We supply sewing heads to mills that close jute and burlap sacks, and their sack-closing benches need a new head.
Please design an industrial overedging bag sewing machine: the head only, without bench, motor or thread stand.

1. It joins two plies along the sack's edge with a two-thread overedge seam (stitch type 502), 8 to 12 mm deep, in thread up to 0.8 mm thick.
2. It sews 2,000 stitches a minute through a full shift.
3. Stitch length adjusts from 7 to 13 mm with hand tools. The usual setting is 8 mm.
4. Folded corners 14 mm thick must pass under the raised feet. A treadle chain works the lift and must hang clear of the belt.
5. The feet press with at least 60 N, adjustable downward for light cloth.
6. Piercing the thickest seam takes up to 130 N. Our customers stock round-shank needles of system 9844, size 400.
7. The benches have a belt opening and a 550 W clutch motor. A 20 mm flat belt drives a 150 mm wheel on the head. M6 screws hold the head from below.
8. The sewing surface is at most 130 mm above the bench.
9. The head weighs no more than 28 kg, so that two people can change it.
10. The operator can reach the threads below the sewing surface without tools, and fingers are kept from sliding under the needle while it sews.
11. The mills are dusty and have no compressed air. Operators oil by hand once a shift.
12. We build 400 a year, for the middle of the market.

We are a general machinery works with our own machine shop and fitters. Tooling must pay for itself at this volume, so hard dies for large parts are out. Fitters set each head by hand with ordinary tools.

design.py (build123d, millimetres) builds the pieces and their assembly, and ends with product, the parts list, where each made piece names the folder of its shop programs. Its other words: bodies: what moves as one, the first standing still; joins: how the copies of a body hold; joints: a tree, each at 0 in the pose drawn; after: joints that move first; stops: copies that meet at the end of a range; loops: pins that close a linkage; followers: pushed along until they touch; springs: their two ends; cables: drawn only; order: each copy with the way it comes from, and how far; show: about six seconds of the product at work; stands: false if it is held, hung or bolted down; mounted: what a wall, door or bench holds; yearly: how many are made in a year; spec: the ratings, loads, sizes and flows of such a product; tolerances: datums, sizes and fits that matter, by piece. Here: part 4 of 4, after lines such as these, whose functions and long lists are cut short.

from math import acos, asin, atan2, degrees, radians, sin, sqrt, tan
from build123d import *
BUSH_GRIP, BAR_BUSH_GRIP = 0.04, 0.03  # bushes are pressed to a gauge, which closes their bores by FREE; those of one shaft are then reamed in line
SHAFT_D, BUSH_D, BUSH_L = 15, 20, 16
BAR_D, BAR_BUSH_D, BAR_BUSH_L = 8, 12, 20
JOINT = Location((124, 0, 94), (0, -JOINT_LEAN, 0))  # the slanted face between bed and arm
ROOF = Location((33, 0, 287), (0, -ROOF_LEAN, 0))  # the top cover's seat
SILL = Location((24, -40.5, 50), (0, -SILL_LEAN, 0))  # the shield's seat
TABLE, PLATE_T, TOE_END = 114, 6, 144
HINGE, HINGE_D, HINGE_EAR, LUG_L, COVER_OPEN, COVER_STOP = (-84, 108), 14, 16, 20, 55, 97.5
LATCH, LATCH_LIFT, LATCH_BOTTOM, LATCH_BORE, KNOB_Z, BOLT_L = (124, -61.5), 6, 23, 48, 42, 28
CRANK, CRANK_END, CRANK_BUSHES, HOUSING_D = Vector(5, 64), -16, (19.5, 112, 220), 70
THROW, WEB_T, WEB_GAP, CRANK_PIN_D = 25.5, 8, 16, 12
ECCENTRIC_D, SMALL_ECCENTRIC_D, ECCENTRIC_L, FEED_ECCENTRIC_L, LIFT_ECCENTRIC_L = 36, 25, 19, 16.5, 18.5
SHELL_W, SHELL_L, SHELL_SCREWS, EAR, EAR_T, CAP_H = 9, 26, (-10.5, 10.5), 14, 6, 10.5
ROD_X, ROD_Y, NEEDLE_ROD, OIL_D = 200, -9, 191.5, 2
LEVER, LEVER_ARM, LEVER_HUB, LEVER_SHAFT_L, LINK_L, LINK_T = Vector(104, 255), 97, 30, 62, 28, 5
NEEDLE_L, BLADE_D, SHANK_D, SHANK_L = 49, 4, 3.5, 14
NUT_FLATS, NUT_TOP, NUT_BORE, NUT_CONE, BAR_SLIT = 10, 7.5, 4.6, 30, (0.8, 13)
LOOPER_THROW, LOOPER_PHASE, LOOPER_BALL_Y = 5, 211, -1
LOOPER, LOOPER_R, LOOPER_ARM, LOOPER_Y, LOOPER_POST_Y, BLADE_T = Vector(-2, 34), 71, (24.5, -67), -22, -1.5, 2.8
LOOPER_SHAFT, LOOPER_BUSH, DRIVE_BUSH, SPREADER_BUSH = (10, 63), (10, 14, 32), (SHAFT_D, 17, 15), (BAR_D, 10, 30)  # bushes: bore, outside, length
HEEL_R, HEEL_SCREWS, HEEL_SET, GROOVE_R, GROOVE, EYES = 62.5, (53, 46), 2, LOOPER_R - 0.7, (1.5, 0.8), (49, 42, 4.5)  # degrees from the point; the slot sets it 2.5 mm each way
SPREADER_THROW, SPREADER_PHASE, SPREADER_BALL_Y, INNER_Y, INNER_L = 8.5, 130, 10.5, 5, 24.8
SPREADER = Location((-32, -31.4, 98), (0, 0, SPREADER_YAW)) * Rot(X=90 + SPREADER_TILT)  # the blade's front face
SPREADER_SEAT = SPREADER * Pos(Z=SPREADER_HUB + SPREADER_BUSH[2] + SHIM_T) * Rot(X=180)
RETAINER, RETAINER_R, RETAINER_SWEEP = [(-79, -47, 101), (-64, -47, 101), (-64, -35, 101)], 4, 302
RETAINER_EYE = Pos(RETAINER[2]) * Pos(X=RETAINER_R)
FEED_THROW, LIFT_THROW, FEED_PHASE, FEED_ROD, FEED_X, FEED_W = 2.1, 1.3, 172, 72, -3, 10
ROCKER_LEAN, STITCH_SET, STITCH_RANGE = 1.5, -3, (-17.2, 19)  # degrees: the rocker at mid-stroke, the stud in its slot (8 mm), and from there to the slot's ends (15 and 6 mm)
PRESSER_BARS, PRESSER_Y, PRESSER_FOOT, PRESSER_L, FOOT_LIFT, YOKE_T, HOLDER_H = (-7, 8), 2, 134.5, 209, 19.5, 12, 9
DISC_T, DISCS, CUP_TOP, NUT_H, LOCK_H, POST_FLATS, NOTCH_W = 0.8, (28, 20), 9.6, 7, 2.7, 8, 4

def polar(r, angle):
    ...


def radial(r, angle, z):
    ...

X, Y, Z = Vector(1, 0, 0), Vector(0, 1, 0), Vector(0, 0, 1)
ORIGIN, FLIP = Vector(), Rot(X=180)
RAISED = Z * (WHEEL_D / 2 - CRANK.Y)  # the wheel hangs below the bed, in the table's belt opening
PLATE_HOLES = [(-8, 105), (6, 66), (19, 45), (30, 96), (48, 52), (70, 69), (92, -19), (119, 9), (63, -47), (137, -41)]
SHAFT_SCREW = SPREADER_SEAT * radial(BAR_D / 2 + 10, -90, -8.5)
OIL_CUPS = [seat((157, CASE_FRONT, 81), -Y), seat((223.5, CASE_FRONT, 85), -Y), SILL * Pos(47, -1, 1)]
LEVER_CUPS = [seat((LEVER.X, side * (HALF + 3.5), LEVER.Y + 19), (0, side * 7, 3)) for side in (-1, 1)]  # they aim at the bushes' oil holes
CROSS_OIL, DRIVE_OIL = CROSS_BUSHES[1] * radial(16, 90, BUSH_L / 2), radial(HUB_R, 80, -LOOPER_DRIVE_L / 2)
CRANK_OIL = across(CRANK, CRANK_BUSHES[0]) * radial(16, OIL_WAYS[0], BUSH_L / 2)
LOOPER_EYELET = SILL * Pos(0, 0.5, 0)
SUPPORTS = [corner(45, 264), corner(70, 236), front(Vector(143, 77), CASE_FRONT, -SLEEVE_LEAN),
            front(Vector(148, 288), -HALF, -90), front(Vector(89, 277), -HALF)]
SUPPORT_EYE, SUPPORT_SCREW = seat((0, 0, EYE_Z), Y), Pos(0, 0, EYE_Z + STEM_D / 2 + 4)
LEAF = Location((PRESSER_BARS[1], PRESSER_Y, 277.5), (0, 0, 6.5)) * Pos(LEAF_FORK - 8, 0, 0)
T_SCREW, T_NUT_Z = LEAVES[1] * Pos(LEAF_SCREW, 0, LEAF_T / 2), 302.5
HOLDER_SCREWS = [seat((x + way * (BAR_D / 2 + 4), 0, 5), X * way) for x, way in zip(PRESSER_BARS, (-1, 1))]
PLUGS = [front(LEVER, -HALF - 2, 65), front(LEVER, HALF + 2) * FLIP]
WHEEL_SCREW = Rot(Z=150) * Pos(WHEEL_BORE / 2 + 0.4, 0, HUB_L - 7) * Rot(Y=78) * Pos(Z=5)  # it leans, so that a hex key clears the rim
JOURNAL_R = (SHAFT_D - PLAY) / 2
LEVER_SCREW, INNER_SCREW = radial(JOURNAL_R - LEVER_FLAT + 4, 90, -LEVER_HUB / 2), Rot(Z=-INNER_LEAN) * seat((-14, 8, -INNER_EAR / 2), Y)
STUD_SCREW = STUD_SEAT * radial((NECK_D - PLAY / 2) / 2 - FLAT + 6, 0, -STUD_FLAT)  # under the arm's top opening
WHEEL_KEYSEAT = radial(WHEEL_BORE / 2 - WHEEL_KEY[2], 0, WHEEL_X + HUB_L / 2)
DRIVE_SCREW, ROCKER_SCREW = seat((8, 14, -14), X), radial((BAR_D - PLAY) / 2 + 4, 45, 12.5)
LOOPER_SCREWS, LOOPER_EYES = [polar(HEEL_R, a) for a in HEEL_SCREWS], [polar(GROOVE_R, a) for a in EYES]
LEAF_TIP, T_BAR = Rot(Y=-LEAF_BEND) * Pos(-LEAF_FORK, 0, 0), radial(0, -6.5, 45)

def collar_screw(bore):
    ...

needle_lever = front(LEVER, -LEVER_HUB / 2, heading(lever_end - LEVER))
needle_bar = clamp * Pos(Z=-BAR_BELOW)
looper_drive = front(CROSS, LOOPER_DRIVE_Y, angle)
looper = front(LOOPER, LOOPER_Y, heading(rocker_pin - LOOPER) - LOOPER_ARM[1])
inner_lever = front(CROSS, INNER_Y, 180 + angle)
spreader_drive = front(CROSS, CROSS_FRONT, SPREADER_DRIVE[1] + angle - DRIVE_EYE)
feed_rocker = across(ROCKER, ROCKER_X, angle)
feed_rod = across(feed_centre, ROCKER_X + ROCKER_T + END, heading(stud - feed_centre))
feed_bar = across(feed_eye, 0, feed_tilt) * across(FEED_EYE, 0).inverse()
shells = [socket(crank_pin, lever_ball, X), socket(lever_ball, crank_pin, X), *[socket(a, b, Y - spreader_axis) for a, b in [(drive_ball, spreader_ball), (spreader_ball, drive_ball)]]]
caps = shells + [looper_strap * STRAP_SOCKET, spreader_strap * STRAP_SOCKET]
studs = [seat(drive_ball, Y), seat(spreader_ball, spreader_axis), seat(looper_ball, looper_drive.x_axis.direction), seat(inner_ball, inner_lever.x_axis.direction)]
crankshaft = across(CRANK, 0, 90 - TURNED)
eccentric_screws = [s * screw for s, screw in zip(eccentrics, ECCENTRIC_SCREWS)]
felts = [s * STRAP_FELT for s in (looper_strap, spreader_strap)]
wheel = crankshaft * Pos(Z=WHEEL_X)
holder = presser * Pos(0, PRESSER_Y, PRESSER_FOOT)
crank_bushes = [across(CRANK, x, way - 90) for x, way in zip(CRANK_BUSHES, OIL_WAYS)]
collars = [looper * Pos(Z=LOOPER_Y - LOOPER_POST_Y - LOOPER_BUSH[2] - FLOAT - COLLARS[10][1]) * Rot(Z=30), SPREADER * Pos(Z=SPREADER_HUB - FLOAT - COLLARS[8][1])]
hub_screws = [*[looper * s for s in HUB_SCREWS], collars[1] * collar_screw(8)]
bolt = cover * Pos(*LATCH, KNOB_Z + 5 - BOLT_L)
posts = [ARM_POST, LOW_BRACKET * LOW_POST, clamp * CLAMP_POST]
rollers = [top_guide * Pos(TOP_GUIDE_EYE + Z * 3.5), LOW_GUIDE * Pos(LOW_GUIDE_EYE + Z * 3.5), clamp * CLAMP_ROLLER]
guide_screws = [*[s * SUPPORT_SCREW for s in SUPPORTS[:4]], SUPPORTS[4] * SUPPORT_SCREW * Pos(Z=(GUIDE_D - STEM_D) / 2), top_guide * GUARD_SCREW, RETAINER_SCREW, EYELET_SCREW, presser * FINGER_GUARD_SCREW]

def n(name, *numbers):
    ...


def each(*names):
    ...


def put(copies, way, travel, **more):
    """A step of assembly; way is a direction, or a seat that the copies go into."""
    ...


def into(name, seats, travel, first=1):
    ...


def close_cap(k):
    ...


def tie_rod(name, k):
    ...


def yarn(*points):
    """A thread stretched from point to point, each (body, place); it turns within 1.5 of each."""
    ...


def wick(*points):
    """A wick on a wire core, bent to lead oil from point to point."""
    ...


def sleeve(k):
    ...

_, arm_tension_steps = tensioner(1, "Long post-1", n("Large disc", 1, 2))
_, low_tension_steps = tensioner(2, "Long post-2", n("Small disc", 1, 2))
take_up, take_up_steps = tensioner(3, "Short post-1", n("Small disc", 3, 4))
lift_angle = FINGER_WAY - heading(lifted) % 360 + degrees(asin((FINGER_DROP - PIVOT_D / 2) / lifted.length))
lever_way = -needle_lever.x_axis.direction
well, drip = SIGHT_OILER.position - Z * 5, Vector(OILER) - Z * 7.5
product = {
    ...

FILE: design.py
    "cables": [  # the threads end at the needle's and the looper's eyes
        yarn(*sleeve(0), *[("frame", SUPPORTS[3] * SUPPORT_EYE * Pos(Z=z)) for z in (9, -6)], ("frame", posts[0] * Pos(0, 0, 3 + DISC_T) * Pos(-3.5, 0)), ("frame", rollers[0] * Pos(0, 4, 5)),
             ("needle bar", rollers[2] * Pos(0, 4, 5)), ("needle bar", posts[2] * Pos(3, -3, 3 + DISC_T)), ("frame", rollers[1] * Pos(-4, 0, 5)), ("needle bar", needle_bar * Pos(0, -2, 8.5 - NEEDLE_L))),
        yarn(*sleeve(1), *sleeve(2), ("frame", LOOPER_EYELET * Pos(0, -4, 12)), ("frame", posts[1] * Pos(-3.5, 0, 3 + DISC_T)), *[("frame", RETAINER_EYE * radial(RETAINER_R + side * 1.7, 45, 1.7)) for side in (-1, 1)],
             *[("looper", looper * Pos(LOOPER_EYES[k] + Z * z)) for k, z in [(0, 4), (0, -1), (1, -1)]],
             *[("looper", looper * Pos(polar(GROOVE_R, EYES[1] + (EYES[2] - EYES[1]) * k / 5) + Z * (BLADE_T - GROOVE[1] / 2))) for k in range(6)]),
        {"d": 2, "finish": "white cloth", "through": [["frame", RAISED + OIL_CUPS[0].position + Y * 5, Y],  # the wick to the crankshaft's middle bush
                                                      ["frame", RAISED + (crank_bushes[1] * Pos(0, JOURNAL_R + 1.3, BUSH_L + 0.5)).position, -X]]},
        wick(drip, Vector(ROD_X - 1, ROD_Y, LEVER.Y + THROW + CAP_H + 2)),  # to the needle rod's upper cap
        *[wick(well, well - Z * 5, Vector(s.position.X + 4, CRANK.X, 104), Vector(s.position.X, CRANK.X, CRANK.Y + r + ECCENTRIC_D / 2 + 11)) for s, r in zip(felts, (LOOPER_THROW, SPREADER_THROW))],
        wick(well, well - Z * 5, Vector(34, -16, 102), *[(CRANK_OIL * Pos(Z=z)).position for z in (6, -10)]),  # to the crankshaft's left bush
        wick(Vector(*PLATE_HOLES[5], TABLE), Vector(*PLATE_HOLES[5], 100), CROSS_OIL.position + Z * 12, CROSS_OIL.position),
        wick(Vector(*PLATE_HOLES[6], TABLE), Vector(*PLATE_HOLES[6], 100), (looper_drive * DRIVE_OIL).position + Z * 2),
        wick(Vector(*PLATE_HOLES[2], TABLE), Vector(*PLATE_HOLES[2], 104), Vector(feed_rod.position.X + 2.5, CRANK.X + 4, CRANK.Y + FEED_THROW + 18)),
    ],
    "order": [
        put(each("Bed"), Z, 10),
        put(n("Shaft bush", 2), X, 30), put(n("Shaft bush", 1), -X, 20), put(n("Shaft bush", 4), -Y, 20), put(n("Shaft bush", 5), Y, 20), put(n("Bar bush", 7), X, 22), put(n("Bar bush", 8), -X, 22),
        put(each("Looper bush"), -Y, 35),
        # looper linkage and cross shaft; both link pins are pressed in on the bench
        {"group": "looper", "steps": [put(each("Looper rocker"), Y, 10), put(n("Link pin", 3), -Y, 15)]},

        {"group": "looper drive", "steps": [put(each("Looper drive lever"), Z, 10), put(n("Link pin", 4), Y, 15), put(n("Drive bush", 1), -Y, 17), put(n("Drive bush", 2), Y, 17), put(n("Strap stud", 1), studs[2], 10),
                                           put(n("Link", 2), Y, 10), put(["@looper"], Y, 10)]},
        put(["@looper drive"], Z, 90), put(each("Looper shim"), -X, 30), put(each("Looper collar"), -X, 30), put(each("Looper shaft"), -Y, 70), *into("Set screw", hub_screws[:2], 6, 7),
        put(each("Collar screw"), collars[0] * collar_screw(10), 7),
        {"group": "inner lever", "steps": [put(each("Inner lever"), Z, 10), put(n("Strap stud", 2), studs[3], 10)]}, put(["@inner lever"], Z, 90),
        put(each("Cross shaft"), -Y, 125), put(n("Drive screw", 2), inner_lever * INNER_SCREW, 18),
        put(n("Strap", 1), caps[4].z_axis.direction * -1, 70), *close_cap(5), put(n("Strap", 2), caps[5].z_axis.direction * -1, 70), *close_cap(6), *into("Oil felt", felts, 8),
        *[{"put": each(name), "path": [way * 20, Z * 70]} for name, way in [("Looper eccentric", -X), ("Spreader eccentric", X)]],
        # feed rocker and crankshaft
        {"group": "feed rocker", "steps": [put(each("Feed rocker"), Z, 10), put(each("Feed rod"), X, 10), put(each("Stitch stud"), X, 25), put(each("Stitch washer"), -X, 10), put(each("Stitch nut"), -X, 10)]},
        put(["@feed rocker"], Z, 90), put(each("Rocker shaft"), -X, 60), put(n("Set screw", 1), feed_rocker * ROCKER_SCREW, 6),
        {"put": each("Feed eccentric"), "path": [-X * 10, Z * 70]}, put(each("Crankshaft"), X, 260), put(each("Lift eccentric"), -X, 20),
        *into("Eccentric screw", eccentric_screws, 20),
        {"group": "housing", "steps": [put(each("Bearing housing"), X, 10), put(n("Shaft bush", 3), X, 20)]}, put(["@housing"], X, 50), put(each("Housing screw"), Y, 20),
        put(each("Wheel key"), crankshaft * WHEEL_KEYSEAT, 6), put(each("Handwheel"), X, 35), put(each("Wheel screw"), wheel * WHEEL_SCREW, 7),
        put(each("Feed bar"), -X, 30), put(each("Feed pivot"), -X, 45),
        # looper blade and spreader
        put(each("Looper"), -Y, 10), put(n("Looper screw", 1, 2), -Y, 12),
        {"group": "spreader rod", "steps": [*tie_rod("Spreader rod", 3), put(n("Ball stud", 1), shells[2], 10), *close_cap(3), put(n("Ball stud", 2), shells[3], 10), *close_cap(4)]},

        {"group": "spreader lever", "steps": [put(each("Spreader lever"), Y, 10), put(each("Spreader bush"), SPREADER, 32), put(each("Spreader"), SPREADER_SEAT, 10), put(n("Spreader screw", 1, 2), SPREADER_SEAT, 10), put(["@spreader rod"], SPREADER, 12)]},
        {"group": "spreader", "steps": [put(each("Spreader bracket"), Z, 10), put(n("Rocker shaft", 2), SPREADER_SEAT, 20), put(each("Shaft screw"), SHAFT_SCREW, 14), put(each("Spreader shim"), SPREADER_SEAT, 45),
                                       put(["@spreader lever"], SPREADER_SEAT, 45), put(each("Spreader collar"), SPREADER_SEAT, 10), put(n("Set screw", 9), hub_screws[2], 6),
                                       put(each("Thread retainer"), X, 10), put(n("Guide screw", 7), Z, 6)]},
        {"put": ["@spreader"], "path": [Y * 0.5, -X * 18, -Z * 3.5, -Y * 90]}, put(n("Bracket dowel", 1, 2), -Z, 32), put(n("Frame screw", 4, 5), -Z, 30),
        {"group": "low tensioner", "steps": [put(each("Tension bracket"), Z, 10), *low_tension_steps, put(each("Post nut"), posts[1] * FLIP, 6)]},
        {"put": ["@low tensioner"], "path": [Z * 3, -Y * 90]}, put(n("Cover screw", 3), Z, 10),
        {"put": each("Needle guard"), "path": [Y * 4, Z * 20]}, put(n("Guard screw", 1, 2), Z, 12), put(each("Feed dog"), Z, 10), put(n("Dog screw", 1, 2), feed_bar, 15),
        put(each("Shield"), SILL, 30), put(n("Shield screw", 1, 2), SILL, 8), *into("Oil cup", OIL_CUPS, 8), put(each("Looper eye"), SILL, 9), put(n("Guide screw", 8), -Y, 6),
        put(each("Spreader drive lever"), -Y, 30), put(each("Stud nut"), -Y, 6), put(each("Drive screw"), spreader_drive * DRIVE_SCREW, 18),
        # arm and needle
        {"group": "needle rod", "steps": [*tie_rod("Needle rod", 1), put(each("Lever stud"), shells[1], 10), *close_cap(2)]}, put(["@needle rod"], -shells[0].z_axis.direction, 100), *close_cap(1),
        {"group": "arm", "steps": [put(each("Arm"), Z, 10), put(n("Shaft bush", 6), -Y, 30), put(n("Shaft bush", 7), Y, 30), put(n("Bar bush", 1, 3, 4), Z, 25), put(n("Bar bush", 2, 5, 6), -Z, 25)]},
        put(n("Dowel", 1, 2), JOINT, 15), {"put": ["@arm"], "path": [JOINT.z_axis.direction * 20, -X * 12, Z * 160]},
        {"put": n("Frame screw", 1, 2), "path": [JOINT.z_axis.direction * -21, -Z * 110]}, {"put": n("Frame screw", 3), "path": [JOINT.z_axis.direction * 25, Y * 20]},
        {"group": "needle lever", "steps": [put(each("Needle lever"), Y, 10), put(n("Link pin", 1), -Y, 15), put(n("Link", 1), -Y, 10), put(each("Bar clamp"), -Y, 10), put(n("Link pin", 2), -Y, 15)]},
        put(["@needle lever"], lever_way, 220),
        put(each("Lever shaft"), -Y, 80), put(n("Set screw", 2), needle_lever * LEVER_SCREW, 6), put(each("Stud screw"), needle_lever * STUD_SCREW, 8), *into("Shaft plug", PLUGS, 12),
        put(each("Needle bar"), Z, 170), put(each("Clamp screw"), -X, 15),
        {"put": each("Needle"), "path": [-Z * (SHANK_L + 1), -Y * 60]}, {"put": each("Needle nut"), "path": [-Z * (NEEDLE_L + NUT_TOP + 1), -Y * 60]},
        # plates and feet
        put(each("Cloth plate"), Z, 8), put(n("Plate screw", 1, 2, 3), Z, 14), put(each("Throat plate"), Z, 8), put(n("Throat screw", 1, 2), Z, 8),
        {"group": "feet", "steps": [put(each("Foot holder"), Z, 10), put(each("Sole sleeve"), X, 8), put(each("Left sole"), -X, 10), put(each("Sole pin"), -X, 22), put(each("Right sole"), X, 10), put(each("Sole screw"), X, 22)]},
        put(["@feet"], Y, 70), put(each("Finger guard"), -Y, 10), put(n("Guide screw", 9), Z, 6),
        *[put(n("Leaf spring", k), -LEAF.x_axis.direction, 200) for k in (1, 2)], put(each("Yoke", "Lift guide"), -X, 40), put(n("Presser bar", 1, 2), Z, 210), put(n("Set screw", 3), -X, 10),
        *into("Set screw", [holder * s for s in HOLDER_SCREWS], 6, 4),
        put(each("Lift pin"), Y, 50), put(each("Lifter lever"), Y, 15), put(each("Lifter washer"), Y, 5), put(each("Lifter pivot"), Y, 24),
        put(each("Lifter spring"), Y, 15), put(n("Spring post", 1, 2), Y, 20),
        put(each("Top cover"), ROOF, 10), {"group": "T-screw", "steps": [put(each("T-screw"), Z, 10), put(each("Lock nut"), -Z, 35), put(each("T-bar"), T_SCREW * T_BAR, 20)]}, put(["@T-screw"], Z, 30),
        # thread guides, oilers and covers
        put(each("Disc pin"), -Y, 8), *arm_tension_steps, *take_up_steps, put(each("Take-up nut"), -Y, 5), *into("Oil cup", LEVER_CUPS, 8, 4),
        *into("Support", SUPPORTS, 8), *into("Thread sleeve", [s * SUPPORT_EYE for s in SUPPORTS[:3]], 10), put(each("Eyelet"), SUPPORTS[3] * SUPPORT_EYE, 8),
        put(each("Top guide"), Z, 25), *into("Guide screw", guide_screws[:5], 6), put(each("Low guide"), Z, 13), put(n("Set screw", 6), -X, 10),
        put(n("Roller", 1, 2, 3), -Y, 10), put(n("Roller axle", 1, 2, 3), -Y, 20), put(each("Guard wire"), -Y, 15), put(n("Guide screw", 6), Z, 6),
        put(each("Drip oiler"), Z, 10), put(each("Sight oiler"), Z, 8), put(each("Face cover"), -X, 10), put(n("Cover screw", 1, 2), -X, 10),
        put(each("Side guard"), Z, 10), put(n("Cover screw", 6, 7), Z, 10),
        {"group": "cover", "steps": [put(each("Swing cover"), Z, 10), put(each("Latch spring"), -Z, 50), put(each("Latch bolt"), -Z, 30), put(each("Latch knob"), bolt * radial(0, 0, 0), 15),
                                    put(each("Edge guide"), Z, 10), put(n("Guide washer", 1, 2), Z, 5), put(n("Cover screw", 4, 5), Z, 10)]},
        put(["@cover"], -X, 60), put(each("Hinge pin"), -Z, 30), put(each("Hinge screw"), Z, 18),
    ],
    "show": [{"move": {"lifter": lift_angle}, "seconds": 0.5}, {"move": {"lifter": 0}, "seconds": 0.5}, {"move": {"crank": 360, "stitch": 0}, "seconds": 1.2, "steady": True},
             {"move": {"stitch": STITCH_RANGE[0] / 2}, "seconds": 0.2}, {"move": {"crank": 720, "stitch": STITCH_RANGE[0] / 2}, "seconds": 1.2, "steady": True},
             {"move": {"stitch": STITCH_RANGE[0]}, "seconds": 0.2}, {"move": {"crank": 1080, "stitch": STITCH_RANGE[0]}, "seconds": 1.2, "steady": True},
             {"move": {"latch": LATCH_LIFT}, "seconds": 0.2}, {"move": {"cover": COVER_OPEN}, "seconds": 1}, {"move": {"latch": 0}, "seconds": 0.2}],
    "spec": {"grams": 24000, "rpm": 2200, "work": [{"drive": "lifter", "by": "foot", "out": "lift", "travel": FOOT_LIFT}],
             "loads": [{"on": "Needle-1", "newtons": 150, "way": Z}, {"on": "Feed dog-1", "newtons": 70, "way": -Y}, {"joint": "crank", "newton_metres": 2.8}]},
    "tolerances": {name: {"features": [{"at": [d / 2, 0, 3], "size": "js6"}]} for name, d in [
        ("Shaft bush", BUSH_D + BUSH_GRIP), ("Bar bush", BAR_BUSH_D + BAR_BUSH_GRIP), ("Looper bush", LOOPER_BUSH[1] + BAR_BUSH_GRIP), ("Spreader bush", SPREADER_BUSH[1] + BAR_BUSH_GRIP)]},
    "stands": False, "mounted": ["Bed-1"],
}
